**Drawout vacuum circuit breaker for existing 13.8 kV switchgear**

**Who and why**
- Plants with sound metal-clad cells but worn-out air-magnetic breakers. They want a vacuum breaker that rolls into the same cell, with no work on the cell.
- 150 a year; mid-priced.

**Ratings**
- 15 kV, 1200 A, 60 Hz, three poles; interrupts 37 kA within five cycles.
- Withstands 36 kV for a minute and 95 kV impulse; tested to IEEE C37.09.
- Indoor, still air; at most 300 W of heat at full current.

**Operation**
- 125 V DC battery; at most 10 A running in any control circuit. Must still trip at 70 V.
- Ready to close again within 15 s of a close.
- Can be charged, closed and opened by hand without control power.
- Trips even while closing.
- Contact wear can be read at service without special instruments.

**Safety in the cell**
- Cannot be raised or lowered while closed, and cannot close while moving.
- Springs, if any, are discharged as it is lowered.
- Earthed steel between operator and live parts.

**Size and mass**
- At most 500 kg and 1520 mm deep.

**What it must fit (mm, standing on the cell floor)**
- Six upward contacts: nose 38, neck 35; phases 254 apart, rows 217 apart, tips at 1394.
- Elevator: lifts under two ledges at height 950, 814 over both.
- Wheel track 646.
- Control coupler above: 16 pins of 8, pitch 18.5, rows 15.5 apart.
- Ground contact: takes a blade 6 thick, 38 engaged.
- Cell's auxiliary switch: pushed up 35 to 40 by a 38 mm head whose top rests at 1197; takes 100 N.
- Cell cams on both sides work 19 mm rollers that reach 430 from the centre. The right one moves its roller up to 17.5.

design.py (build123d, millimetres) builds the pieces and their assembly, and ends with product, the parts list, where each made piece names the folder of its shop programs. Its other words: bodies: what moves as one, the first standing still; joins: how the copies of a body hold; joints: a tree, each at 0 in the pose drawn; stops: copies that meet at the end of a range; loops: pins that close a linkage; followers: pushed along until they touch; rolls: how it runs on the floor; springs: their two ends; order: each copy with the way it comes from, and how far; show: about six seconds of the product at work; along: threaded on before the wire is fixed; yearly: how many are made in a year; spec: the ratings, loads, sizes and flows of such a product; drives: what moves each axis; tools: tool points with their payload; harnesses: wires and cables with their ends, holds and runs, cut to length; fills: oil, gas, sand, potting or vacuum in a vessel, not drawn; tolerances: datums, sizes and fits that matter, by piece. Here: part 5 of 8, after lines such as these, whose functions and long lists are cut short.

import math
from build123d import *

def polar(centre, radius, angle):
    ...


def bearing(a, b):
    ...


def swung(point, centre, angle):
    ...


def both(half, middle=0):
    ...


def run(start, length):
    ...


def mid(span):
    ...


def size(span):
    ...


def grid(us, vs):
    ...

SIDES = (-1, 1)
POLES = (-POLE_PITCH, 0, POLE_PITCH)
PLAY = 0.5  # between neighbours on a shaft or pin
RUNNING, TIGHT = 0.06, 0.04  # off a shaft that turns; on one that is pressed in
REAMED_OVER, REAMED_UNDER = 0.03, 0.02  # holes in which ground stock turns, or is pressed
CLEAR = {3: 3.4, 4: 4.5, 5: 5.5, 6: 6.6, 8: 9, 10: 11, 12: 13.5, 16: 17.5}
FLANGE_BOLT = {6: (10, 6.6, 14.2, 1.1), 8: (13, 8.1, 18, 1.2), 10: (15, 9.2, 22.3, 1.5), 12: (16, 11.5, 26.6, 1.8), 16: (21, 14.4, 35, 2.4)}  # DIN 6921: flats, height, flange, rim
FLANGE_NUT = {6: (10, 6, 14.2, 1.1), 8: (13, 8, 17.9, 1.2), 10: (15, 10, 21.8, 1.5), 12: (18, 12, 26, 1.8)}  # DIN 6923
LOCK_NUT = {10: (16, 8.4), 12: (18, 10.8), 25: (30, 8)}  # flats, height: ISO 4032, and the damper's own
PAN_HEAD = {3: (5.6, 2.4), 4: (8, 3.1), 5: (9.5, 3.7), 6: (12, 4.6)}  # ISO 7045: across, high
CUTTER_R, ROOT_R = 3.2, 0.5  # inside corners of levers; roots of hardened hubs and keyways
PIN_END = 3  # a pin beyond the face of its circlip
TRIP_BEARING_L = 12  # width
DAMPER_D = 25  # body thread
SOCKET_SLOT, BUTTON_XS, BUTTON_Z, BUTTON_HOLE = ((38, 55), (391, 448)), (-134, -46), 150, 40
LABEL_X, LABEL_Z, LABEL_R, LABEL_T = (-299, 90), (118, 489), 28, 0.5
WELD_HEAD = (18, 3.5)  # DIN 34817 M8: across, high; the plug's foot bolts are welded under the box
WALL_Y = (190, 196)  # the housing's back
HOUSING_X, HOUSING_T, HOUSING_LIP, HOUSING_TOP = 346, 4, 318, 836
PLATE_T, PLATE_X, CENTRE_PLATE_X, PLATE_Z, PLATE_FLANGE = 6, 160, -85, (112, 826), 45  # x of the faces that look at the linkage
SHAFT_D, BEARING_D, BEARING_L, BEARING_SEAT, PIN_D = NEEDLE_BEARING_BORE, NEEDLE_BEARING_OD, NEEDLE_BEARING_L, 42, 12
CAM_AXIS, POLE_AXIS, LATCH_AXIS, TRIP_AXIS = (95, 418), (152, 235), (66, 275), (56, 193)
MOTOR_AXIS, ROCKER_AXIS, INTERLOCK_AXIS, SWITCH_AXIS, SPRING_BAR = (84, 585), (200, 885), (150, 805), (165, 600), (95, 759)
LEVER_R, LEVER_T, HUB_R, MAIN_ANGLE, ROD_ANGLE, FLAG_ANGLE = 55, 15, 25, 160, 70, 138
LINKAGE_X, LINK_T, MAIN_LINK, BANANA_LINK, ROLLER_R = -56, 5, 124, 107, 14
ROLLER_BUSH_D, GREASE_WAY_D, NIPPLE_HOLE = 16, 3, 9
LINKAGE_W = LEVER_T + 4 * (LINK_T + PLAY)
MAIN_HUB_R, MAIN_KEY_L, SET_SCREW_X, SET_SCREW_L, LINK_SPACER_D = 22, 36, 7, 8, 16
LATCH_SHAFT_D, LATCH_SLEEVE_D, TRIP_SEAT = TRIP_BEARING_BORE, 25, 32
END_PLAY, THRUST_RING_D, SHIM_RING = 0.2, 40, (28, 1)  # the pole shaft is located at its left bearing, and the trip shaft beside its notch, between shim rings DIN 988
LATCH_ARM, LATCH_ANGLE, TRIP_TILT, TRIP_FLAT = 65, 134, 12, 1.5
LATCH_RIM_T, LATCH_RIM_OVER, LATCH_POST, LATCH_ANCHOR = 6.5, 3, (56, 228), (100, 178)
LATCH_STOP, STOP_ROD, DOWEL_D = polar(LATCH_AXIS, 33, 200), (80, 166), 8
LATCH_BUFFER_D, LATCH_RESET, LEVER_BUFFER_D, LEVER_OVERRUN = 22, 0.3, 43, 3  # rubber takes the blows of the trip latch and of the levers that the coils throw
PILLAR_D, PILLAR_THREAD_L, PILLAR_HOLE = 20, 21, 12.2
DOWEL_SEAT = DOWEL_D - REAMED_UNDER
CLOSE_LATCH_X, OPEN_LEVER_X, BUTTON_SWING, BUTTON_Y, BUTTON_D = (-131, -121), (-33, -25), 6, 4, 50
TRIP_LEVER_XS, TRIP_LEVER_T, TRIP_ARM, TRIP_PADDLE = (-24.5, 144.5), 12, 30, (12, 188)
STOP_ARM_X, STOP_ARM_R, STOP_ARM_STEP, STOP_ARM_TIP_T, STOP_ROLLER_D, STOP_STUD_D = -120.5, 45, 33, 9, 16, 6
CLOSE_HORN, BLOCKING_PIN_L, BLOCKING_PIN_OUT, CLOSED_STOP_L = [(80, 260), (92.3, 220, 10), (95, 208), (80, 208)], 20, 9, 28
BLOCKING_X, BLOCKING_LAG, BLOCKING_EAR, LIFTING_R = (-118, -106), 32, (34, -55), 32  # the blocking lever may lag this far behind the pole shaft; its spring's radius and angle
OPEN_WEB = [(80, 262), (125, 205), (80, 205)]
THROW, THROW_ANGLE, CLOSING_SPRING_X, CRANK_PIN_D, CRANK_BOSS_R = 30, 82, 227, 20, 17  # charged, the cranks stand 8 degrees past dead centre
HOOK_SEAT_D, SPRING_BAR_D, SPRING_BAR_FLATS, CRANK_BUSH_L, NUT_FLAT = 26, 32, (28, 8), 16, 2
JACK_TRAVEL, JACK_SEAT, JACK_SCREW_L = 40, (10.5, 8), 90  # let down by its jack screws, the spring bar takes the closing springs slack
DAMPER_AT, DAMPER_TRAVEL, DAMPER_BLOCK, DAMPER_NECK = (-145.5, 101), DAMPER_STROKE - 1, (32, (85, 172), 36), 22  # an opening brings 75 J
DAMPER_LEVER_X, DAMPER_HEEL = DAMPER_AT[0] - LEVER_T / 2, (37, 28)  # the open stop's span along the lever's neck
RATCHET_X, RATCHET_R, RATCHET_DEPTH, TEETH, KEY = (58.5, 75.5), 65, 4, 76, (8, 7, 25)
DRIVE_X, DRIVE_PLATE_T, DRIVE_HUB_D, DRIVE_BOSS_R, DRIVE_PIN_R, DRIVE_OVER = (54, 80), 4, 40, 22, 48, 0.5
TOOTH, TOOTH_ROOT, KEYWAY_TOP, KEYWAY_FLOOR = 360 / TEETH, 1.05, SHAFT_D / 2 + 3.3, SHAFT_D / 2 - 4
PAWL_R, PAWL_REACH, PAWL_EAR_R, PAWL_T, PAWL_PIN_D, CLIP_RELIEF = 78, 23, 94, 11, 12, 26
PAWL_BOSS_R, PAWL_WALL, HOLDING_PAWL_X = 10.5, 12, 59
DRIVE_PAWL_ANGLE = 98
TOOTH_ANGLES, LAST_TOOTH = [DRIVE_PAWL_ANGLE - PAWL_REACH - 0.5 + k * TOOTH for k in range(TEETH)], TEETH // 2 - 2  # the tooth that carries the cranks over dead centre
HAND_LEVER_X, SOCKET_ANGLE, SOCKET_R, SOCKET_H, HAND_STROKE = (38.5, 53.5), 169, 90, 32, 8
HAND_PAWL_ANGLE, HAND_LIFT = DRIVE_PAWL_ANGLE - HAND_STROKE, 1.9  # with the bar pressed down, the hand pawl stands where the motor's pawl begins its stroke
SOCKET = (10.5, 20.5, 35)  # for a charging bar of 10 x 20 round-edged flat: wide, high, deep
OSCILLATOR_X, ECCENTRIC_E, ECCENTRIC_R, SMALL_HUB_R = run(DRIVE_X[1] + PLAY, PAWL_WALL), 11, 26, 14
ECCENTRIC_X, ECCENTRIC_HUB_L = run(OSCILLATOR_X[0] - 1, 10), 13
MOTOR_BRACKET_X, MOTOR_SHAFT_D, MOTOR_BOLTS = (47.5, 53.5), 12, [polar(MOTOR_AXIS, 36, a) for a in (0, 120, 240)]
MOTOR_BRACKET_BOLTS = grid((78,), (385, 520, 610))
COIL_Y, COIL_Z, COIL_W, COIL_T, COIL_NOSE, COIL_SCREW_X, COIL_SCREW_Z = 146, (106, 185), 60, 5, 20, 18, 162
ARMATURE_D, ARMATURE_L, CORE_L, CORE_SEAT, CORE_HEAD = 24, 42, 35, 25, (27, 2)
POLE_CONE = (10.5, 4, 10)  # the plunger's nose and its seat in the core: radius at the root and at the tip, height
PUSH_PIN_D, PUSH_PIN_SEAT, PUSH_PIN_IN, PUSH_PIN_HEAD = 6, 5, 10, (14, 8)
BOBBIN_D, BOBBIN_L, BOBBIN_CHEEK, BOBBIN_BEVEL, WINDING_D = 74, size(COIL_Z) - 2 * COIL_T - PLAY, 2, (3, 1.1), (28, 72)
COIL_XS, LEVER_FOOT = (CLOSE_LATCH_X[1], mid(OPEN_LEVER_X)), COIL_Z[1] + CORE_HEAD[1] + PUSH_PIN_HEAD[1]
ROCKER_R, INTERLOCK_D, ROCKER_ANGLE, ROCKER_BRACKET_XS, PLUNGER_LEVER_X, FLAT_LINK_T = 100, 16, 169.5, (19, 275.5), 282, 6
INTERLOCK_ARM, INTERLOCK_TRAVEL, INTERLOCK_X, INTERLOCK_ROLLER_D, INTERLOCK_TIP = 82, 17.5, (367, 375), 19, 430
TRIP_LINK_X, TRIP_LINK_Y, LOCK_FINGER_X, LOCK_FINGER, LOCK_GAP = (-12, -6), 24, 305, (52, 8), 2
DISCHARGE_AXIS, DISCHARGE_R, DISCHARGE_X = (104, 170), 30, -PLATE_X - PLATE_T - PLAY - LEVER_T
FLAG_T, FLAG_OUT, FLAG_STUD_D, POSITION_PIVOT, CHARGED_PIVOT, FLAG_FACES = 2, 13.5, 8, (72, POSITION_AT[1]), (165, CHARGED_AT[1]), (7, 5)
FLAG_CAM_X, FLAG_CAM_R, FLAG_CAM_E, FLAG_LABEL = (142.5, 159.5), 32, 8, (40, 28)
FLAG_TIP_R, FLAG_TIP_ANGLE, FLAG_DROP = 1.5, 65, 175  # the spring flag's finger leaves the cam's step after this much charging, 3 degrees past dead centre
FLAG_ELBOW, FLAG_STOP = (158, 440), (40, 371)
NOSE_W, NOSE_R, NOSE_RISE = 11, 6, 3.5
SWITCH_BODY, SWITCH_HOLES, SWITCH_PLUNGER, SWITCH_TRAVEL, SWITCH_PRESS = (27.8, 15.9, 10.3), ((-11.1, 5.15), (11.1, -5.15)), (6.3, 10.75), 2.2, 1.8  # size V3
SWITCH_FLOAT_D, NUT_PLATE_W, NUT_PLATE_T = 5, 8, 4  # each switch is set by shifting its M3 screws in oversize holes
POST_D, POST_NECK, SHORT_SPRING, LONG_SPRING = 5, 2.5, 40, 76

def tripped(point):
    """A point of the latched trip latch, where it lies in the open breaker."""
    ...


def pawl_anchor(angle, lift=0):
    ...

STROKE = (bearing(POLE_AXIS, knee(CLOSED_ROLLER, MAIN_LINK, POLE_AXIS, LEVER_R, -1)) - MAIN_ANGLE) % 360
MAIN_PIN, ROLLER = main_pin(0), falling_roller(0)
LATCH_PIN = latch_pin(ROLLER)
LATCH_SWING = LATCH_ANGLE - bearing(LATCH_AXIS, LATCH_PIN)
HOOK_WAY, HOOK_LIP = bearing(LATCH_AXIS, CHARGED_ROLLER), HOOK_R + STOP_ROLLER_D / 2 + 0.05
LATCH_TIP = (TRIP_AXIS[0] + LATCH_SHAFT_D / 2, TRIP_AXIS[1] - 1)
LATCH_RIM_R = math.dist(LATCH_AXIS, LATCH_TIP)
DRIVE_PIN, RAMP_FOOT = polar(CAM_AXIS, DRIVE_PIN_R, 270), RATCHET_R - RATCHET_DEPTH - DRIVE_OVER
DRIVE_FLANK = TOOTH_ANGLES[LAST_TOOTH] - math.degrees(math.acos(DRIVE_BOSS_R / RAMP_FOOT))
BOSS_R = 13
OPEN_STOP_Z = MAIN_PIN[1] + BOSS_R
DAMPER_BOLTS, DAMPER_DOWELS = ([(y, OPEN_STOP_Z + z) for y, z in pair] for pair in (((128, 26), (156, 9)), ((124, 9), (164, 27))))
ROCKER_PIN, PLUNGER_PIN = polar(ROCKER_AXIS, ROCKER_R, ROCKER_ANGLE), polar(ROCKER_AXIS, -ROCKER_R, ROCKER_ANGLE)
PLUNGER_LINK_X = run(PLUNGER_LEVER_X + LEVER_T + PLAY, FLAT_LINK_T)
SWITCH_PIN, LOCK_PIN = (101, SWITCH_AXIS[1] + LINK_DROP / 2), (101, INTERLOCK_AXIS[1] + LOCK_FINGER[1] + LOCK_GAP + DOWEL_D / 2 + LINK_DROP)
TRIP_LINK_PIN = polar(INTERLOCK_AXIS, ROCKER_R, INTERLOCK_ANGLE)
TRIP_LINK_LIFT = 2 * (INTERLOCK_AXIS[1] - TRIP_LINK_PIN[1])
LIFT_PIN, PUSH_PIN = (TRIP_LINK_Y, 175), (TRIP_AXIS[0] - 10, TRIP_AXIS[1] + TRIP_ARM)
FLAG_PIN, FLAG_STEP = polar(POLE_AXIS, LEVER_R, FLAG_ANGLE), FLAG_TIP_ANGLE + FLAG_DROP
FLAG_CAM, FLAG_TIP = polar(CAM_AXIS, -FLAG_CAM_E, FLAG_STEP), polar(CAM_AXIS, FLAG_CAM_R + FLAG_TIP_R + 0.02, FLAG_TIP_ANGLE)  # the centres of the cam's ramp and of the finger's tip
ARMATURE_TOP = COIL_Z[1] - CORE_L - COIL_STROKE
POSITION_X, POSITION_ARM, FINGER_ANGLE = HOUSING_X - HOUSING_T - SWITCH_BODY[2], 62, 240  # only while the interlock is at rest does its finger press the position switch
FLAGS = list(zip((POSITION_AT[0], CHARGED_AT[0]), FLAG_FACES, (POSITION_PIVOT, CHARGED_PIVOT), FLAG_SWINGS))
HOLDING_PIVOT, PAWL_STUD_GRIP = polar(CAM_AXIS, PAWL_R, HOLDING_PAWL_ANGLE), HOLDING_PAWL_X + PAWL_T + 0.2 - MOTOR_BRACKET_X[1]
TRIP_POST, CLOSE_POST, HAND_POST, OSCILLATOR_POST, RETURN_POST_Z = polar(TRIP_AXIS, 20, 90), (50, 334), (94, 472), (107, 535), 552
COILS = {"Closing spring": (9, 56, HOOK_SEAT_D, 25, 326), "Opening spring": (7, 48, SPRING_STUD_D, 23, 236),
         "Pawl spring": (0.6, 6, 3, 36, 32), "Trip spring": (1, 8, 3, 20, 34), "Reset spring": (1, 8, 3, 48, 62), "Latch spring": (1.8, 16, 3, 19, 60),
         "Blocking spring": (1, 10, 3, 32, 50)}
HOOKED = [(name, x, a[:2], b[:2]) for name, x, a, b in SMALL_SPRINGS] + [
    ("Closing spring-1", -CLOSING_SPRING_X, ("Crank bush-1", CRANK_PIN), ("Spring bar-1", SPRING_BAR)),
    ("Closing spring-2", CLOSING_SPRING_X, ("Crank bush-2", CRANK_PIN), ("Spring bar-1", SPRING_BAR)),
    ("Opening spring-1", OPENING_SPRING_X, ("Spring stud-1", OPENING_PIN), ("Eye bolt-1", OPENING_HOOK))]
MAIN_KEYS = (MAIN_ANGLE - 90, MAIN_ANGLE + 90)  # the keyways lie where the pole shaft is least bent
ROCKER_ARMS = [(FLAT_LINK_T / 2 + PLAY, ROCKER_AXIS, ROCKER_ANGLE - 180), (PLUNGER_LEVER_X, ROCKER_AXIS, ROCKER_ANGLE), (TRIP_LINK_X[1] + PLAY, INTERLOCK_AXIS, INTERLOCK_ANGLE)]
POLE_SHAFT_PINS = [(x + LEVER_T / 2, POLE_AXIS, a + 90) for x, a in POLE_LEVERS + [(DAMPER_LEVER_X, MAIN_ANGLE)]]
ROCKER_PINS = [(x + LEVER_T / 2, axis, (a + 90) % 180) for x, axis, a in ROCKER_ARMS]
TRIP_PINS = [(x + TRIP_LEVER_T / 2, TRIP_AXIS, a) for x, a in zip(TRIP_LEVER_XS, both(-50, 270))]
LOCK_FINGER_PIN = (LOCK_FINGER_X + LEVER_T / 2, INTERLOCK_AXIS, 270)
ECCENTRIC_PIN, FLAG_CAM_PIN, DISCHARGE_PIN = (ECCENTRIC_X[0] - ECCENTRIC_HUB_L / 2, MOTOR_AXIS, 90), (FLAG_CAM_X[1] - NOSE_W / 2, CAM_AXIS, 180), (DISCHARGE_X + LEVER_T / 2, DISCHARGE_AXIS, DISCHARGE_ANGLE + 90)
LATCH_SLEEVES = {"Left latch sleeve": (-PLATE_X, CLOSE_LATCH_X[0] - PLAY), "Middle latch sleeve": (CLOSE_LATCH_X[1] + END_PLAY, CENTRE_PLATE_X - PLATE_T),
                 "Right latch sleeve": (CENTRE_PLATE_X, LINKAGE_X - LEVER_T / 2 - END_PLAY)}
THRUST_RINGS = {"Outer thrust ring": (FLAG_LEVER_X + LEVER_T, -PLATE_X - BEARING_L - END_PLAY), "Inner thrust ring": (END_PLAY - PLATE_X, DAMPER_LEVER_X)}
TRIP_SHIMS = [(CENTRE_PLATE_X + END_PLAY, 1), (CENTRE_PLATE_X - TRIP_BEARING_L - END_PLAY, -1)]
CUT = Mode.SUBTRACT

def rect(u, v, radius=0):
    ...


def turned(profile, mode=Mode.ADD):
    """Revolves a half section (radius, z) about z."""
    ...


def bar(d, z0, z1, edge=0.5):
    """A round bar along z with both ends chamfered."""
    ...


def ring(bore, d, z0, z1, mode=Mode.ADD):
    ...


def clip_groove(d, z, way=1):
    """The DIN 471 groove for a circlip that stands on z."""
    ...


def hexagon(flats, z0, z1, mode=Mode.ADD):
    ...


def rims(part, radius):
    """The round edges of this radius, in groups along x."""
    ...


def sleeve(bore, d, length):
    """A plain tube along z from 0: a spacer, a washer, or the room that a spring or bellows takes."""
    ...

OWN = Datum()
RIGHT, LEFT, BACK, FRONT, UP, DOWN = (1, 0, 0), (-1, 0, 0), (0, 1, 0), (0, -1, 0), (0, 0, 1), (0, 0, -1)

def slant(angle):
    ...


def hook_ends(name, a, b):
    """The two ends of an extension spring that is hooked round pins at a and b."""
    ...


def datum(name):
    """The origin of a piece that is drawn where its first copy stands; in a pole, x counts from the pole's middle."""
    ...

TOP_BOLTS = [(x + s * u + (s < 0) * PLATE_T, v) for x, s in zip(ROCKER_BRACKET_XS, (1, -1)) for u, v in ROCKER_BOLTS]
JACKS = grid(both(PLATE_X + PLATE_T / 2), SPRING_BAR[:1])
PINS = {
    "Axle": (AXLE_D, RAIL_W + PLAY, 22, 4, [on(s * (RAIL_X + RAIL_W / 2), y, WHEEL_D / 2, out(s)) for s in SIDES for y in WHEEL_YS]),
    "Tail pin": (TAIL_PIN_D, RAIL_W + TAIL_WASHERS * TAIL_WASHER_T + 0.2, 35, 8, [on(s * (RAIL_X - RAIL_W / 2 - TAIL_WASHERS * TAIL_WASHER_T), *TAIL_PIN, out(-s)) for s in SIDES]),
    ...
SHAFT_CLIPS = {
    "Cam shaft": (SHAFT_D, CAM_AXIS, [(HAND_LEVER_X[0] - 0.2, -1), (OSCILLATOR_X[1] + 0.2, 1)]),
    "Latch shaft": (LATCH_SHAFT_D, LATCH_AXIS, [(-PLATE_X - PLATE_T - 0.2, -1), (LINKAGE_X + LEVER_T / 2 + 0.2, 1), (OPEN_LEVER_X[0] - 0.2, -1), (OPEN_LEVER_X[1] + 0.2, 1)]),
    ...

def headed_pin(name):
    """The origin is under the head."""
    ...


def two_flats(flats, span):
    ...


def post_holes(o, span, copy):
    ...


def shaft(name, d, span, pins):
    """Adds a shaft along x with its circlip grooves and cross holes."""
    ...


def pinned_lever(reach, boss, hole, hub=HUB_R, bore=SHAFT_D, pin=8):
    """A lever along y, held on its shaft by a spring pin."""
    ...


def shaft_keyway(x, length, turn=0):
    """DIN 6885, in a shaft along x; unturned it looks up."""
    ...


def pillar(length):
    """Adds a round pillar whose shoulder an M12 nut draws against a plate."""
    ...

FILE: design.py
def make_spring_bar():
    """Its side flats slide in the slots of the outer mechanism plates, and the jack screws stand on the slots' floors."""
    groove, r = COILS["Closing spring"][0] / 2 + 1, SPRING_BAR_D / 2
    with BuildPart() as piece:
        bar(SPRING_BAR_D, *both(CLOSING_SPRING_X + groove + 4), 1)
        for s, (x, _) in zip(SIDES, JACKS):
            ring(HOOK_SEAT_D, SPRING_BAR_D + 1, *both(groove, s * CLOSING_SPRING_X), CUT)
            two_flats(SPRING_BAR_FLATS[0], both(SPRING_BAR_FLATS[1] / 2, x))
            OWN.block(both(r), (r - NUT_FLAT, r), both(10, x), CUT)
            OWN.holes("y", both(r), [(0, x)], 10)
    return piece.part


def extension_spring(kind):
    wire, outside, *_ = COILS[kind]
    name, _, a, b = next(row for row in HOOKED if row[0].startswith(kind))
    length, r = math.dist(*hook_ends(name, a[1], b[1])), (outside - wire) / 2
    with BuildPart() as piece:
        with BuildLine(Plane.XZ) as hook:
            Line((r, 2 * r + wire), (r, r))
            CenterArc((0, r), r, 0, -215)
        with BuildSketch(Plane(hook.line @ 0, RIGHT, hook.line % 0)):
            Circle((wire - RUNNING) / 2)
            Rectangle(wire, wire, align=(Align.MAX, Align.CENTER), mode=Mode.INTERSECT)
        sweep(path=hook.line)
        add(piece.part.rotate(Axis((0, 0, length / 2), BACK), 180))
        ring(outside - 2 * wire, outside, 2 * r, length - 2 * r)
    return piece.part


def make_closing_spring():
    return extension_spring("Closing spring")


def make_opening_spring():
    return extension_spring("Opening spring")


def make_pawl_spring():
    return extension_spring("Pawl spring")


def make_trip_spring():
    return extension_spring("Trip spring")


def make_reset_spring():
    return extension_spring("Reset spring")


def make_latch_spring():
    return extension_spring("Latch spring")


def make_blocking_spring():
    return extension_spring("Blocking spring")


def make_stop_arm():
    """The shank of the KR16 stop roller sits in a 6 H7 seat, and its nut lies in the step."""
    lever = pinned_lever(STOP_ARM_R, 9, STOP_STUD_D)
    with BuildPart() as piece:
        add(lever)
        OWN.block((STOP_ARM_TIP_T, LEVER_T), (STOP_ARM_STEP, 2 * STOP_ARM_R), both(HUB_R), CUT)
    return piece.part


def make_ratchet_wheel():
    """It runs free on the hubs of the drive plates, and its pin pushes their arms. Released, the cam shaft runs ahead of it and swings to rest with the springs at their shortest."""
    o = datum("Ratchet wheel")
    with BuildPart() as piece:
        o.pad("x", RATCHET_X, [p for a in TOOTH_ANGLES for p in (polar(CAM_AXIS, RATCHET_R, a), (*polar(CAM_AXIS, RATCHET_R - RATCHET_DEPTH, a), TOOTH_ROOT))])
        o.holes("x", RATCHET_X, [CAM_AXIS], DRIVE_HUB_D)
        o.holes("x", RATCHET_X, [DRIVE_PIN], DOWEL_SEAT)
    return piece.part


def drive_plate(name, s):
    """Once the springs are charged, the arm's rim holds the driving pawls out of the teeth, so that further strokes run free. s is the way of the hub."""
    o, rim = datum(name), RATCHET_R + DRIVE_OVER
    plate, hub = run(o.origin.X, s * DRIVE_PLATE_T), (o.origin.X, mid(DRIVE_X))
    crest, heel = polar(CAM_AXIS, rim, TOOTH_ANGLES[LAST_TOOTH + 1]), polar(CAM_AXIS, rim, 270)
    with BuildSketch() as arm:
        with BuildLine():
            Polyline(heel, CAM_AXIS, polar(CAM_AXIS, DRIVE_BOSS_R, DRIVE_FLANK), polar(CAM_AXIS, RAMP_FOOT, TOOTH_ANGLES[LAST_TOOTH]), crest)
            ThreePointArc(crest, swung(crest, CAM_AXIS, TOOTH), heel)
        make_face()
    with BuildPart() as piece:
        o.push("x", plate, arm.sketch)
        o.rounds("x", plate, [CAM_AXIS], 2 * DRIVE_BOSS_R)
        o.blend(piece.part, CUTTER_R)
        o.holes("x", plate, [polar(DRIVE_PIN, 0.2, 0)], DOWEL_D + 0.4)
        o.rounds("x", hub, [CAM_AXIS], DRIVE_HUB_D - RUNNING)
        fillet(rims(piece.part, (DRIVE_HUB_D - RUNNING) / 2)[::s][0], ROOT_R)
        o.holes("x", hub, [CAM_AXIS], SHAFT_D)
        o.pad("x", hub, rect(both(KEY[0] / 2, CAM_AXIS[0]), run(CAM_AXIS[1], KEYWAY_TOP), ROOT_R), CUT)  # DIN 6885
    return piece.part


def make_left_drive_plate():
    return drive_plate("Left drive plate", 1)


def make_right_drive_plate():
    return drive_plate("Right drive plate", -1)


def make_pawl():
    plate, wheel = (0, PAWL_T), (-PAWL_R, 0)
    tip, ear = polar(wheel, RATCHET_R - RATCHET_DEPTH - 0.3, -PAWL_REACH), (PAWL_EAR_R - PAWL_R, 0)
    with BuildPart() as piece:
        OWN.arms("x", plate, [(0, 0, PAWL_BOSS_R), (*ear, 5.5)])
        OWN.pad("x", plate, [(-7, 0), polar(wheel, RATCHET_R + 2.5, 5 - PAWL_REACH), (*tip, TOOTH_ROOT + 0.05), polar(wheel, RATCHET_R + 8, 0.4 - PAWL_REACH), (11, 0)])
        OWN.blend(piece.part, CUTTER_R)
        OWN.holes("x", plate, [(0, 0)], PAWL_PIN_D)
        OWN.holes("x", plate, [ear], POST_D)
    return piece.part


def make_pawl_pin():
    return headed_pin("Pawl pin")


def make_pawl_stud():
    with BuildPart() as piece:
        pillar(HOLDING_PAWL_X - 0.2 - MOTOR_BRACKET_X[1])
        bar(PAWL_PIN_D - RUNNING, 1, PAWL_STUD_GRIP + PIN_END)
        clip_groove(PAWL_PIN_D, PAWL_STUD_GRIP)
    return piece.part


def pawl_carrier(o, plate, copy, angle, lift=0):
    """Adds the hub, the pawl's boss and the spring's arm that the hand lever and the oscillator share, and gives the pawl's pivot."""
    pivot, anchor = polar(CAM_AXIS, PAWL_R, angle), pawl_anchor(angle, lift)
    o.arms("x", plate, [(*pivot, PAWL_BOSS_R + PLAY), (*CAM_AXIS, 22), (*anchor, 6)])
    o.holes("x", plate, [CAM_AXIS], SHAFT_D + REAMED_OVER)
    o.holes("x", plate, [pivot], PAWL_PIN_D)
    post_holes(o, plate, copy)
    return pivot


def make_hand_lever():
    """The charging bar goes into the socket; the tail swings in a notch of the motor bracket."""
    o, plate = datum("Hand lever"), HAND_LEVER_X
    with BuildPart() as piece:
        o.pad("x", plate, [polar(polar(CAM_AXIS, r, SOCKET_ANGLE), side, SOCKET_ANGLE + 90) for r, side, _ in rect((0, SOCKET_R), both(SOCKET_H / 2))])
        o.arms("x", plate, [(*CAM_AXIS, 5), (*polar(CAM_AXIS, 50, 20), 5)])
        pivot = pawl_carrier(o, plate, "Hand lever-1", HAND_PAWL_ANGLE, HAND_LIFT)
        o.holes("x", (plate[0], plate[1] - PAWL_WALL), [pivot], CLIP_RELIEF)
        o.blend(piece.part, CUTTER_R)
        with BuildSketch(Plane((size(plate) / 2, *polar((0, 0), SOCKET_R, SOCKET_ANGLE)), RIGHT, slant(SOCKET_ANGLE))):
            SlotOverall(SOCKET[1], SOCKET[0], rotation=90)
        extrude(amount=-SOCKET[2], mode=CUT)
    return piece.part


def make_oscillator():
    o, plate, face, top = datum("Oscillator"), OSCILLATOR_X, MOTOR_AXIS[0] - ECCENTRIC_E + ECCENTRIC_R, MOTOR_AXIS[1] + 18
    with BuildPart() as piece:
        o.pad("x", plate, [CAM_AXIS, pawl_anchor(DRIVE_PAWL_ANGLE), (face + 12, top, 3), (face, top, 3), (face, 502), polar(CAM_AXIS, PAWL_R, DRIVE_PAWL_ANGLE)])
        pawl_carrier(o, plate, "Oscillator-1", DRIVE_PAWL_ANGLE)
        o.blend(piece.part, 1.5)
    return piece.part


def make_motor_bracket():
    o, web, (low, top) = datum("Motor bracket"), MOTOR_BRACKET_X, (326, 632)
    tail = polar(CAM_AXIS, 50, 20)
    with BuildPart() as piece:
        o.fold("z", (low, top), [(web[0] + PLATE_FLANGE, WALL_Y[0]), (web[0], WALL_Y[0]), (web[0], 134)], PLATE_T, 8)
        o.pad("x", web, [(134, 526), (18, 526, 6), (18, 560), (50, top, 10), (134, top)])
        o.arms("x", web, [(*CAM_AXIS, 7), (*tail, 5.1), (*swung(tail, CAM_AXIS, HAND_STROKE), 5.1), (*CAM_AXIS, 7)], mode=CUT)
        o.pad("x", web, [(130, 470), (146, 500, 6), (146, 526, 6), (130, 526)], CUT)  # for the arm of the hand pawl's spring
        o.holes("x", web, [MOTOR_AXIS], 24.2)
        o.holes("x", web, MOTOR_BOLTS, CLEAR[6])
        o.holes("x", web, [HOLDING_PIVOT], PILLAR_HOLE)
        o.holes("y", (WALL_Y[0] - PLATE_T, WALL_Y[0]), MOTOR_BRACKET_BOLTS, CLEAR[8])
        post_holes(o, web, "Motor bracket-1")
    return piece.part


def make_motor_eccentric():
    o, disc = datum("Motor eccentric"), ECCENTRIC_X
    with BuildPart() as piece:
        o.rounds("x", disc, [polar(MOTOR_AXIS, ECCENTRIC_E, 180)], 2 * ECCENTRIC_R)
        o.rounds("x", (disc[0] - ECCENTRIC_HUB_L, disc[0]), [MOTOR_AXIS], 2 * SMALL_HUB_R)
        fillet(rims(piece.part, SMALL_HUB_R)[-1], ROOT_R)
        o.holes("x", (disc[0] - ECCENTRIC_HUB_L, disc[1]), [MOTOR_AXIS], MOTOR_SHAFT_D)
        o.cross_hole(*ECCENTRIC_PIN, 5, 40)
    return piece.part


# ---------------------------------------------------------------- linkage and latches

def make_pole_shaft():
    with BuildPart() as piece:
        shaft("Pole shaft", SHAFT_D - 0.01, (POLES[0] - LEVER_T, PLUNGER_LEVER_X + LEVER_T), [(p, 8) for p in POLE_SHAFT_PINS])
        for turn in MAIN_KEYS:
            shaft_keyway(LINKAGE_X, MAIN_KEY_L, turn)
    return piece.part


def thrust_ring(name):
    return sleeve(SHAFT_D, THRUST_RING_D, size(THRUST_RINGS[name]))


def make_outer_thrust_ring():
    return thrust_ring("Outer thrust ring")


def make_inner_thrust_ring():
    return thrust_ring("Inner thrust ring")


def make_pole_lever():
    return pinned_lever(LEVER_R, BOSS_R, PIN_D)


def make_main_lever():
    """Two stand hub to hub as a fork, and carry the torque of all three poles through two keys."""
    hub, cheek = (0, LINKAGE_W / 2), run(LINKAGE_W / 2, -LINK_T)
    with BuildPart() as piece:
        OWN.arms("x", cheek, [(0, 0, HUB_R), (LEVER_R, 0, BOSS_R)])
        OWN.rounds("x", hub, [(0, 0)], 2 * MAIN_HUB_R)
        OWN.holes("x", hub, [(0, 0)], SHAFT_D)
        OWN.holes("x", cheek, [(LEVER_R, 0)], PIN_D)
        OWN.pad("x", hub, rect(both(KEYWAY_TOP), both(KEY[0] / 2), ROOT_R), CUT)  # DIN 6885
        OWN.holes("y", (-HUB_R, 0), [(SET_SCREW_X, 0)], 6)
    return piece.part


def make_damper_lever():
    """The neck is slim, so that only the round end strikes the damper's button."""
    plate = (0, LEVER_T)
    with BuildPart() as piece:
        OWN.rounds("x", plate, [(0, 0)], 2 * HUB_R)
        OWN.block(plate, (0, LEVER_R), both(DAMPER_NECK / 2))
        OWN.rounds("x", plate, [(LEVER_R, 0)], 2 * BOSS_R)
        OWN.blend(piece.part, 2 * CUTTER_R)
        OWN.holes("x", plate, [(0, 0)], SHAFT_D)
        OWN.holes("x", plate, [(LIFTING_R, 0)], DOWEL_SEAT)
        OWN.cross_hole(LEVER_T / 2, (0, 0), 90, 8, 3 * HUB_R)
    return piece.part


def make_blocking_lever():
    """It turns freely on the pole shaft, and only its light spring draws it after the lifting dowel. While button or coil holds the close latch,
    its pin waits on the horn; it drops behind the horn when they let go, and the dowel lifts it out as the breaker opens."""
    plate, hub = (0, size(BLOCKING_X)), (0, 0, 19)
    lobe = [(*polar((0, 0), LIFTING_R, BLOCKING_LAG * k / 2), BOSS_R) for k in range(3)]
    with BuildPart() as piece:
        OWN.arms("x", plate, [(LEVER_R, 0, 11), hub, (*polar((0, 0), *BLOCKING_EAR), 6)], [*lobe, hub])
        OWN.blend(piece.part, CUTTER_R)
        OWN.arc_slot(plate, (0, 0), (LIFTING_R, 0), BLOCKING_LAG, DOWEL_D + PLAY)
        OWN.holes("x", plate, [(0, 0)], SHAFT_D + REAMED_OVER)
        OWN.holes("x", plate, [(LEVER_R, 0)], PIN_D - REAMED_UNDER)
        OWN.holes("x", plate, [polar((0, 0), *BLOCKING_EAR)], POST_D)
    return piece.part


def link(length):
    with BuildPart() as piece:
        OWN.arms("x", (0, LINK_T), [(0, 0, PIN_D), (length, 0, PIN_D)])
        OWN.holes("x", (0, LINK_T), [(0, 0), (length, 0)], PIN_D)
    return piece.part


def make_main_link():
    return link(MAIN_LINK)


def make_banana_link():
    return link(BANANA_LINK)


def make_link_spacer():
    return sleeve(PIN_D + 0.1, LINK_SPACER_D, LINK_T)


def make_link_pin():
    return headed_pin("Link pin")


def make_main_roller():
    return sleeve(ROLLER_BUSH_D, 2 * ROLLER_R, LEVER_T)


def make_roller_bush():
    """Pressed into the main roller. It is a plain bearing because its drag brings the cam to rest after a close."""
    with BuildPart() as piece:
        bar(ROLLER_BUSH_D + TIGHT, 0, LEVER_T)
        OWN.holes("z", (0, LEVER_T), [(0, 0)], PIN_D + REAMED_OVER)
    return piece.part


def make_roller_pin():
    """Grease goes from a nipple in its end to the middle of the roller's bush."""
    pin, end, middle = headed_pin("Roller pin"), -PINS["Roller pin"][1] - PIN_END, -LINKAGE_W / 2
    with BuildPart() as piece:
        add(pin)
        OWN.holes("z", run(end, NIPPLE_HOLE), [(0, 0)], 6)
        OWN.holes("z", (end, middle + GREASE_WAY_D), [(0, 0)], GREASE_WAY_D)
        OWN.holes("x", (0, PIN_D), [(0, middle)], GREASE_WAY_D - 1)
    return piece.part


def make_latch_shaft():
    """Sleeves space the latches, so that no groove lies where the trip latch's 7.2 kN bend the shaft."""
    seats = SHAFT_CLIPS["Latch shaft"][2]
    with BuildPart() as piece:
        bar(LATCH_SHAFT_D - RUNNING, seats[0][0] - 4, seats[-1][0] + 4, 1)
        for x, s in seats:
            clip_groove(LATCH_SHAFT_D, x, s)
    return piece.part


def latch_sleeve(name):
    return sleeve(LATCH_SHAFT_D, LATCH_SLEEVE_D, size(LATCH_SLEEVES[name]))


def make_left_latch_sleeve():
    return latch_sleeve("Left latch sleeve")


def make_middle_latch_sleeve():
    return latch_sleeve("Middle latch sleeve")


def make_right_latch_sleeve():
    return latch_sleeve("Right latch sleeve")


def make_trip_latch():
    """Latched, its tail bears on the back of the trip shaft. Tripped, its rim holds that shaft turned, and the latch check switch open, until the latch has swung home."""
    o, plate, (face, tip) = datum("Trip latch"), both(LEVER_T / 2, LINKAGE_X), LATCH_TIP
    lobe = [swung(LATCH_STOP, LATCH_AXIS, -LATCH_SWING * k / 2) for k in range(3)]
    outer, inner = ([polar(LATCH_AXIS, r, 270 + a) for a in (-LATCH_SWING, 0, LATCH_RIM_OVER)] for r in (LATCH_RIM_R, LATCH_RIM_R - LATCH_RIM_T))
    with BuildSketch() as rim:
        with BuildLine():
            ThreePointArc(*outer)
            Line(outer[2], inner[2])
            ThreePointArc(*inner[::-1])
            Line(inner[0], outer[0])
        make_face()
    with BuildPart() as piece:
        o.arms("x", plate, [(*LATCH_PIN, 11), (*LATCH_AXIS, 17), (*tripped(LATCH_POST), 7)], [(*LATCH_AXIS, 16), *[(*p, LATCH_BUFFER_D / 2 + 7) for p in lobe], (*LATCH_AXIS, 16)])
        o.pad("x", plate, [tripped(p) for p in ((face, LATCH_AXIS[1]), (face, tip + 3), (face + 12, tip + 3), (face + 16, LATCH_AXIS[1]))])
        o.push("x", plate, rim.sketch)
        o.blend(piece.part, CUTTER_R)
        o.arc_slot(plate, LATCH_AXIS, LATCH_STOP, -LATCH_SWING, LATCH_BUFFER_D + 2 * LATCH_RESET)
        o.holes("x", plate, [LATCH_AXIS], LATCH_SHAFT_D)
        o.holes("x", plate, [LATCH_PIN], PIN_D)
        post_holes(o, plate, "Trip latch-1")
    return piece.part


def make_latch_stop():
    reach = LINKAGE_X - CENTRE_PLATE_X
    with BuildPart() as piece:
        pillar(reach - LEVER_T / 2)
        bar(PIN_D - RUNNING, 1, reach + LEVER_T / 2)
    return piece.part


def make_latch_buffer():
    return sleeve(PIN_D, LATCH_BUFFER_D, LEVER_T)


def make_lever_buffer():
    return sleeve(SHAFT_D + RUNNING, LEVER_BUFFER_D, LEVER_T)


def make_trip_shaft():
    """The D-shaft: turned until its flat lies level, it lets the latch's tail pass."""
    notch = [swung(p, (0, 0), TRIP_TILT) for p in rect(both(LATCH_SHAFT_D), (-TRIP_FLAT, LATCH_SHAFT_D))]
    with BuildPart() as piece:
        shaft("Trip shaft", LATCH_SHAFT_D - 0.01, (TRIP_SHIMS[1][0] - 6, PLATE_X + TRIP_BEARING_L + 2), [(p, 5) for p in TRIP_PINS])
        OWN.pad("x", both(LEVER_T / 2 + 2, LINKAGE_X), notch, CUT)
    return piece.part


def make_trip_lever():
    o, plate = datum("Trip lever"), run(TRIP_LEVER_XS[0], TRIP_LEVER_T)
    with BuildPart() as piece:
        o.arms("x", plate, [(*TRIP_AXIS, 6), (*polar(TRIP_AXIS, TRIP_ARM, 90), 6)])
        o.rounds("x", plate, [TRIP_AXIS], 29)
        o.pad("x", plate, rect((TRIP_PADDLE[0], TRIP_AXIS[0]), run(TRIP_PADDLE[1], 8), 2))
        o.blend(piece.part, 1)
        o.holes("x", plate, [TRIP_AXIS], LATCH_SHAFT_D)
        o.holes("x", plate, [TRIP_POST], POST_D)
        o.cross_hole(*TRIP_PINS[0], 5, 30)
    return piece.part


def button_lever(o, plate):
    """Adds the hub, the leg that carries the button, and the foot that the coil lifts."""
    swing = BUTTON_SWING + LEVER_OVERRUN
    heel = swung(STOP_ROD, LATCH_AXIS, -swing / 2)
    o.arms("x", plate, [(*LATCH_AXIS, 17), (78, 205, 8), (heel[0] + 2, heel[1], 13)])
    o.rounds("x", plate, [heel], 38)
    o.pad("x", plate, rect((BUTTON_Y + 4, heel[0]), both(7, BUTTON_Z)))
    o.pad("x", plate, [(80, LEVER_FOOT), (COIL_Y + 2, LEVER_FOOT), (COIL_Y + 2, LEVER_FOOT + 10, 3), (80, LEVER_FOOT + 15)])
    o.arc_slot(plate, LATCH_AXIS, STOP_ROD, -swing, DOWEL_D + 0.3)
    o.holes("x", plate, [LATCH_AXIS], LATCH_SHAFT_D)


def make_close_latch():
    """The hook holds the stop roller while the springs are charged. With the breaker closed, the blocking pin stands behind the horn, and neither button nor coil can lift the hook."""
    o, way, lip = datum("Close latch"), HOOK_WAY, HOOK_LIP
    hook = [(0, -10, 0), (90, 10, 0), (lip, 10, 2), (lip, -4, 0), (lip + 8, -4, 0), (lip + 14, 23, 6), (90, 24, 0), (0, 12, 0)]
    with BuildPart() as piece:
        o.pad("x", CLOSE_LATCH_X, [(*polar(polar(LATCH_AXIS, u, way), v, way + 90), r) for u, v, r in hook])
        o.pad("x", CLOSE_LATCH_X, CLOSE_HORN)
        button_lever(o, CLOSE_LATCH_X)
        o.blend(piece.part, CUTTER_R)
        post_holes(o, CLOSE_LATCH_X, "Close latch-1")
    return piece.part


def make_open_lever():
    """The weight of its web brings the button forward."""
    o = datum("Open lever")
    with BuildPart() as piece:
        o.arms("x", OPEN_LEVER_X, [(*LATCH_AXIS, 16), (*PUSH_PIN, 7)])
        o.pad("x", OPEN_LEVER_X, OPEN_WEB)
        button_lever(o, OPEN_LEVER_X)
        o.blend(piece.part, 1)
        o.holes("x", OPEN_LEVER_X, [PUSH_PIN], DOWEL_SEAT)
    return piece.part


def button(name, lever):
    """The slot takes the lever's plate at its thickest; glue fills the rest."""
    o = datum(name)
    with BuildPart() as piece:
        o.rounds("y", run(BUTTON_Y, 12), [(o.origin.X, BUTTON_Z)], BUTTON_D)
        o.block((lever[0], lever[1] + 0.4), run(BUTTON_Y + 4, 8), both(BUTTON_D, BUTTON_Z), CUT)
    return piece.part


def make_close_button():
    return button("Close button", CLOSE_LATCH_X)


def make_open_button():
    return button("Open button", OPEN_LEVER_X)


def make_stop_rod():
    with BuildPart() as piece:
        bar(DOWEL_D, -PLATE_X - PLATE_T - PIN_END, OPEN_LEVER_X[1] + 2)
        for x, s in SHAFT_CLIPS["Stop rod"][2]:
            clip_groove(DOWEL_D, x, s)
    return piece.part


def make_coil_frame():
    """The return path of a release coil's flux."""
    high, back, front = size(COIL_Z), WALL_Y[0] - COIL_Y, -COIL_NOSE
    with BuildPart() as piece:
        OWN.fold("x", both(COIL_W / 2), [(front, 0), (back, 0), (back, high), (front, high)], COIL_T)
        OWN.holes("z", (0, COIL_T), [(0, 0)], ARMATURE_D + PLAY)
        OWN.holes("z", (high - COIL_T, high), [(0, 0)], CORE_SEAT)
        OWN.holes("y", (back - COIL_T, back), grid(both(COIL_SCREW_X), [COIL_SCREW_Z - COIL_Z[0]]), 6)
    return piece.part


def make_coil_bobbin():
    """The cheeks are bevelled to clear the bends of the frame."""
    bore, r, (wide, deep) = (ARMATURE_D + 0.2) / 2, BOBBIN_D / 2, BOBBIN_BEVEL
    with BuildPart() as piece:
        turned([(bore, 0), (r - wide, 0), (r, deep), (r, BOBBIN_L - deep), (r - wide, BOBBIN_L), (bore, BOBBIN_L)])
        ring(WINDING_D[0], BOBBIN_D + 1, BOBBIN_CHEEK, BOBBIN_L - BOBBIN_CHEEK, CUT)
    return piece.part


def make_coil_winding():
    return sleeve(*WINDING_D, BOBBIN_L - 2 * BOBBIN_CHEEK)


def make_coil_core():
    """The fixed pole, whose rim ends the plunger's stroke; the origin is under its head."""
    root, tip, high = POLE_CONE
    with BuildPart() as piece:
        bar(ARMATURE_D + 0.15, -CORE_L, 0, 0.2)
        bar(CORE_SEAT + TIGHT, -COIL_T, 1)
        bar(CORE_HEAD[0], 0, CORE_HEAD[1], 0.3)
        OWN.holes("z", (-CORE_L, CORE_HEAD[1]), [(0, 0)], PUSH_PIN_D + 0.2)
        turned([(0, -CORE_L), (root + 0.3, -CORE_L), (0, (root + 0.3) * high / (root - tip) - CORE_L)], CUT)
    return piece.part


def make_coil_plunger():
    (root, tip, high), r = POLE_CONE, ARMATURE_D / 2
    with BuildPart() as piece:
        turned([(0, -ARMATURE_L), (r - 0.5, -ARMATURE_L), (r, 0.5 - ARMATURE_L), (r, -0.2), (r - 0.2, 0), (root, 0), (tip, high), (0, high)])
        OWN.holes("z", (high - PUSH_PIN_IN, high), [(0, 0)], PUSH_PIN_SEAT)
    return piece.part


def make_push_pin():
    """Brass, so that it carries no flux across the gap. Its head rests on the core; the origin is on top of it."""
    shoulder = ARMATURE_TOP + POLE_CONE[2] - LEVER_FOOT
    with BuildPart() as piece:
        bar(PUSH_PIN_SEAT + TIGHT / 2, shoulder - PUSH_PIN_IN + 1, -1, 0.3)
        bar(PUSH_PIN_D, shoulder, -1, 0.1)
        bar(PUSH_PIN_HEAD[0], -PUSH_PIN_HEAD[1], 0, 0.2)
    return piece.part


def make_damper_block():
    """Its heel is the pole shaft's open stop: the lever's neck lies flat on it before the damper bottoms."""
    o, (wide, y, high) = datum("Damper block"), DAMPER_BLOCK
    heel = [polar(polar(POLE_AXIS, r, MAIN_ANGLE), DAMPER_NECK / 2, MAIN_ANGLE - 90) for r in DAMPER_HEEL]
    corners, roots = rect(y, run(OPEN_STOP_Z, high)), [(p[0], OPEN_STOP_Z, 2 * CUTTER_R) for p in heel]
    with BuildPart() as piece:
        o.pad("x", run(-PLATE_X, wide), [corners[0], roots[0], *heel, roots[1], *corners[1:]])
        o.holes("z", run(OPEN_STOP_Z, high), [DAMPER_AT], DAMPER_D)
        o.holes("x", run(-PLATE_X, wide), DAMPER_BOLTS, 8)
        o.holes("x", run(-PLATE_X, wide), DAMPER_DOWELS, DOWEL_SEAT)
    return piece.part


# ---------------------------------------------------------------- plunger drive, interlock and flags

def make_plunger_link():
    o = datum("Plunger link")
    with BuildPart() as piece:
        o.arms("x", PLUNGER_LINK_X, [(*MAIN_PIN, PIN_D), (*ROCKER_PIN, PIN_D)])
        o.holes("x", PLUNGER_LINK_X, [MAIN_PIN, ROCKER_PIN], PIN_D)
        o.holes("x", PLUNGER_LINK_X, [SWITCH_PIN, LOCK_PIN], DOWEL_SEAT)
    return piece.part


def make_arm_pin():
    return headed_pin("Arm pin")


def make_rocker_shaft():
    with BuildPart() as piece:
        shaft("Rocker shaft", SHAFT_D - RUNNING, (ROCKER_ARMS[0][0] - 1, PLUNGER_LEVER_X + LEVER_T + 1), [(p, 8) for p in ROCKER_PINS[:2]])
    return piece.part


def make_rocker_arm():
    return pinned_lever(ROCKER_R, 11, PIN_D)


def make_interlock_lever():
    return pinned_lever(ROCKER_R, 11, PIN_D, 15, INTERLOCK_D, 5)


def rocker_bracket(name, s):
    o, (y, z) = datum(name), ROCKER_AXIS
    face = o.origin.X
    web, knee_z = (face, face + s * PLATE_T), z - HUB_R
    with BuildPart() as piece:
        o.fold("y", (126, WALL_Y[0]), [(face, knee_z), (face, HOUSING_TOP), (face + s * 40, HOUSING_TOP)][::s], PLATE_T, 8)
        o.pad("x", web, [(126, knee_z), (y + HUB_R, knee_z, 6), (y + HUB_R, z + HUB_R, 12), (y - HUB_R, z + HUB_R, 12)])
        o.holes("x", web, [ROCKER_AXIS], SHAFT_D)
        o.holes("z", run(HOUSING_TOP, PLATE_T), TOP_BOLTS, CLEAR[8])
    return piece.part


def make_left_rocker_bracket():
    return rocker_bracket("Left rocker bracket", 1)


def make_right_rocker_bracket():
    return rocker_bracket("Right rocker bracket", -1)


def make_interlock_shaft():
    with BuildPart() as piece:
        shaft("Interlock shaft", INTERLOCK_D - RUNNING, (-PLATE_X - PLATE_T - 5, INTERLOCK_X[1]),
              [(ROCKER_PINS[2], 5), (LOCK_FINGER_PIN, 5), ((POSITION_X + SWITCH_BODY[2] / 2, INTERLOCK_AXIS, FINGER_ANGLE), DOWEL_SEAT)])
    return piece.part

def make_lock_finger():
    """With the breaker closed, a dowel of the plunger link stands over it, so that the cell's elevator can't be engaged."""
    plate = (0, LEVER_T)
    with BuildPart() as piece:
        OWN.arms("x", plate, [(0, 0, SMALL_HUB_R), (-LOCK_FINGER[0], 0, LOCK_FINGER[1])])
        OWN.holes("x", plate, [(0, 0)], INTERLOCK_D)
        OWN.cross_hole(LEVER_T / 2, (0, 0), 90, 5, 3 * SMALL_HUB_R)
    return piece.part


def make_discharge_shaft():
    with BuildPart() as piece:
        shaft("Discharge shaft", INTERLOCK_D - RUNNING, (-INTERLOCK_X[1], 5 - PLATE_X), [(DISCHARGE_PIN, 5)])
    return piece.part


def make_discharge_lever():
    """As the breaker is lowered trip-free, a cam in the cell turns it; its dowel lifts the close latch, and the cam shaft turns without closing the contacts."""
    return pinned_lever(DISCHARGE_R, 9, DOWEL_SEAT, SMALL_HUB_R, INTERLOCK_D, 5)


def make_interlock_collar():
    return sleeve(INTERLOCK_D, 22, INTERLOCK_X[0] - HOUSING_X - PLAY)


def make_interlock_arm():
    plate = (0, size(INTERLOCK_X))
    with BuildPart() as piece:
        OWN.arms("x", plate, [(0, 0, 16), (INTERLOCK_ARM, 0, 13)])
        OWN.holes("x", plate, [(0, 0)], INTERLOCK_D)
        OWN.holes("x", plate, [(INTERLOCK_ARM, 0)], 14)
    return piece.part


def make_interlock_roller():
    """Runs on a cam plate of the cell."""
    with BuildPart() as piece:
        bar(INTERLOCK_ROLLER_D, 0, INTERLOCK_TIP - INTERLOCK_X[1], 1)
        bar(14 + TIGHT, -size(INTERLOCK_X), 1)
    return piece.part


def make_trip_link():
    """Its slot rides on the trip shaft and ends the interlock's travel; its dowel lifts the trip lever."""
    o, low = datum("Trip link"), polar(TRIP_AXIS, TRIP_LINK_LIFT, bearing(TRIP_LINK_PIN, TRIP_AXIS))
    with BuildPart() as piece:
        o.arms("x", TRIP_LINK_X, [(*TRIP_LINK_PIN, 12), (TRIP_LINK_Y, 740, 7), (TRIP_LINK_Y, TRIP_AXIS[1], 7)])
        o.pad("x", TRIP_LINK_X, rect((TRIP_LINK_Y - 9, TRIP_AXIS[0] + 18), (low[1] - 18, TRIP_AXIS[1] + 18), 8))
        o.arms("x", TRIP_LINK_X, [(*p, LATCH_SHAFT_D / 2 + 0.1) for p in (TRIP_AXIS, low)], mode=CUT)
        o.holes("x", TRIP_LINK_X, [TRIP_LINK_PIN], PIN_D)
        o.holes("x", TRIP_LINK_X, [LIFT_PIN], DOWEL_SEAT)
        post_holes(o, TRIP_LINK_X, "Trip link-1")
    return piece.part


def make_flag_stud():
    with BuildPart() as piece:
        bar(FLAG_STUD_D + TIGHT, -PLATE_T, 1)
        bar(14, 0, FLAG_OUT - 0.2)
        bar(FLAG_STUD_D - RUNNING, 1, FLAG_OUT + FLAG_T + PIN_END)
        clip_groove(FLAG_STUD_D, FLAG_OUT + FLAG_T + 0.2)
    return piece.part


def make_flag_pin():
    return headed_pin("Flag pin")


def flag_face(o, window_x, y, pivot, swing):
    """Adds the two bent faces that carry a flag's labels, and gives the flag's plate. The second lies under the first, or over it if the swing is negative."""
    x, left, half = o.origin.X, window_x - FLAG_LABEL[0] / 2, (pivot[0] - y) * math.tan(math.radians(swing / 2))
    s = 1 if swing > 0 else -1
    crease, edge = (y, pivot[1] - half), pivot[1] + s * FLAG_LABEL[1] / 2
    o.fold("z", (crease[1] + 3 * s, edge), [(left, y), (x, y), (x, y + 22)], FLAG_T)
    o.fold("x", run(left, FLAG_LABEL[0]), [(y, edge), crease, swung(crease, pivot, swing)][::s], FLAG_T)
    return (x - FLAG_T, x)


def make_position_flag():
    o, way = datum("Position flag"), bearing(POSITION_PIVOT, FLAG_PIN)
    far = polar(POSITION_PIVOT, math.dist(POSITION_PIVOT, swung(FLAG_PIN, POLE_AXIS, STROKE)) + 0.5, way)
    with BuildPart() as piece:
        plate = flag_face(o, *FLAGS[0])
        o.arms("x", plate, [(28, POSITION_PIVOT[1], 10), (*POSITION_PIVOT, 12), (*far, 11)])
        o.arms("x", plate, [(*p, PIN_D / 2 + 0.1) for p in (polar(FLAG_PIN, -1, way), far)], mode=CUT)
        o.holes("x", plate, [POSITION_PIVOT], FLAG_STUD_D)
    return piece.part


def make_spring_flag():
    """Its weight keeps its finger on the flag cam; the flag stop catches it when a close throws it up."""
    o = datum("Spring flag")
    with BuildPart() as piece:
        plate = flag_face(o, *FLAGS[1])
        o.arms("x", plate, [(26, CHARGED_PIVOT[1], 9), (*CHARGED_PIVOT, 10), (*FLAG_ELBOW, 7), (*polar(FLAG_TIP, 26, 45), 6), (*FLAG_TIP, FLAG_TIP_R)])
        o.holes("x", plate, [CHARGED_PIVOT], FLAG_STUD_D)
    return piece.part


def make_flag_cam():
    """The round back holds the spring flag still through the whole charge. Just after the cranks pass dead centre, the flag drops off the step
    and the nose works the motor's cutoff switch. The ramp lifts the flag again as the springs discharge."""
    o, (foot, heel, edge) = datum("Flag cam"), [polar(CAM_AXIS, r, FLAG_STEP) for r in (FLAG_CAM_R - 2 * FLAG_CAM_E, *both(FLAG_CAM_R))]
    with BuildSketch() as snail:
        with BuildLine():
            ThreePointArc(heel, swung(heel, CAM_AXIS, 90), edge)
            Line(edge, foot)
            ThreePointArc(foot, swung(foot, FLAG_CAM, 90), heel)
        make_face()
        fillet(snail.vertices().sort_by_distance(foot)[0], CUTTER_R)
    with BuildPart() as piece:
        o.push("x", (FLAG_CAM_X[0], FLAG_CAM_X[1] - NOSE_W), snail.sketch)
        o.arms("x", run(FLAG_CAM_X[1], -NOSE_W), [(*CAM_AXIS, FLAG_CAM_R), (*polar(CAM_AXIS, FLAG_CAM_R + NOSE_RISE - NOSE_R, 270), NOSE_R)])
        o.holes("x", FLAG_CAM_X, [CAM_AXIS], SHAFT_D)
        o.cross_hole(*FLAG_CAM_PIN, 5, 3 * FLAG_CAM_R)
    return piece.part


def make_nut_plate():
    with BuildPart() as piece:
        OWN.arms("z", (-NUT_PLATE_T, 0), [(*p, NUT_PLATE_W / 2) for p in SWITCH_HOLES])
        OWN.holes("z", (-NUT_PLATE_T, 0), SWITCH_HOLES, 3)
    return piece.part


def make_flag_label():
    with BuildPart() as piece:
        OWN.pad("z", (0, LABEL_T), rect(both(FLAG_LABEL[0] / 2), both(FLAG_LABEL[1] / 2 - 0.25), 1))
    return piece.part


# ---------------------------------------------------------------- bought parts

def flanged_head(flats, height, flange, rim):
    corner = flats / math.sqrt(3)
    hexagon(flats, rim, height)
    turned([(flats / 2 - 0.3, height), (corner + 0.1, height), (corner + 0.1, height - 0.12 * flats)], CUT)
    turned([(0, 0), (flange / 2, 0), (flange / 2, rim), (corner + 0.2, 1.6 * rim), (0, 1.6 * rim)])


def make_flange_bolt(d, length):
    with BuildPart() as piece:
        flanged_head(*FLANGE_BOLT[d])
        bar(d, -length, 1, 0.6)
    return piece.part


def make_weld_screw(d, length):
    with BuildPart() as piece:
        bar(WELD_HEAD[0], 0, WELD_HEAD[1], 0.3)
        bar(d, -length, 1, 0.6)
    return piece.part


def make_flange_nut(d):
    with BuildPart() as piece:
        flanged_head(*FLANGE_NUT[d])
        OWN.holes("z", (0, FLANGE_NUT[d][1]), [(0, 0)], d)
    return piece.part


def make_lock_nut(d):
    flats, height = LOCK_NUT[d]
    corner, edge = flats / math.sqrt(3), 0.06 * flats
    with BuildPart() as piece:
        hexagon(flats, 0, height)
        turned([(d / 2, 0), (flats / 2 - 0.1, 0), (corner + 0.1, edge), (corner + 0.1, height - edge), (flats / 2 - 0.1, height), (d / 2, height)], Mode.INTERSECT)
    return piece.part


def make_pan_screw(d, length):
    across, high = PAN_HEAD[d]
    with BuildPart() as piece:
        turned([(0, 0), (across / 2, 0), (across / 2, high, 0.55 * high), (0, high)])
        bar(d, -length, 1, 0.1 * d)
        for u, v in ((0.45 * d, 0.1 * d), (0.1 * d, 0.45 * d)):
            OWN.block(both(u), both(v), (high / 2, high), CUT)
    return piece.part


def make_button_screw():
    """ISO 7380 M6 x 12."""
    with BuildPart() as piece:
        turned([(0, 0), (5.25, 0), (5.25, 0.6), (4, 3.3, 3), (0, 3.3)])
        bar(6, -12, 0.6, 0.6)
        hexagon(4, 1.2, 3.3, CUT)
    return piece.part


def make_handle_screw():
    """ISO 2009 M6 x 12."""
    with BuildPart() as piece:
        turned([(0, 0), (6.72, 0), (3, -3.72), (3, -11.4), (2.4, -12), (0, -12)])
        OWN.block(both(7), both(0.8), (-1.4, 0), CUT)
    return piece.part


def make_jack_screw():
    """M10, fully threaded, with the head of ISO 4762."""
    with BuildPart() as piece:
        bar(16, 0, 10)
        bar(10, -JACK_SCREW_L, 1, 0.6)
        hexagon(8, 4.5, 10, CUT)
    return piece.part
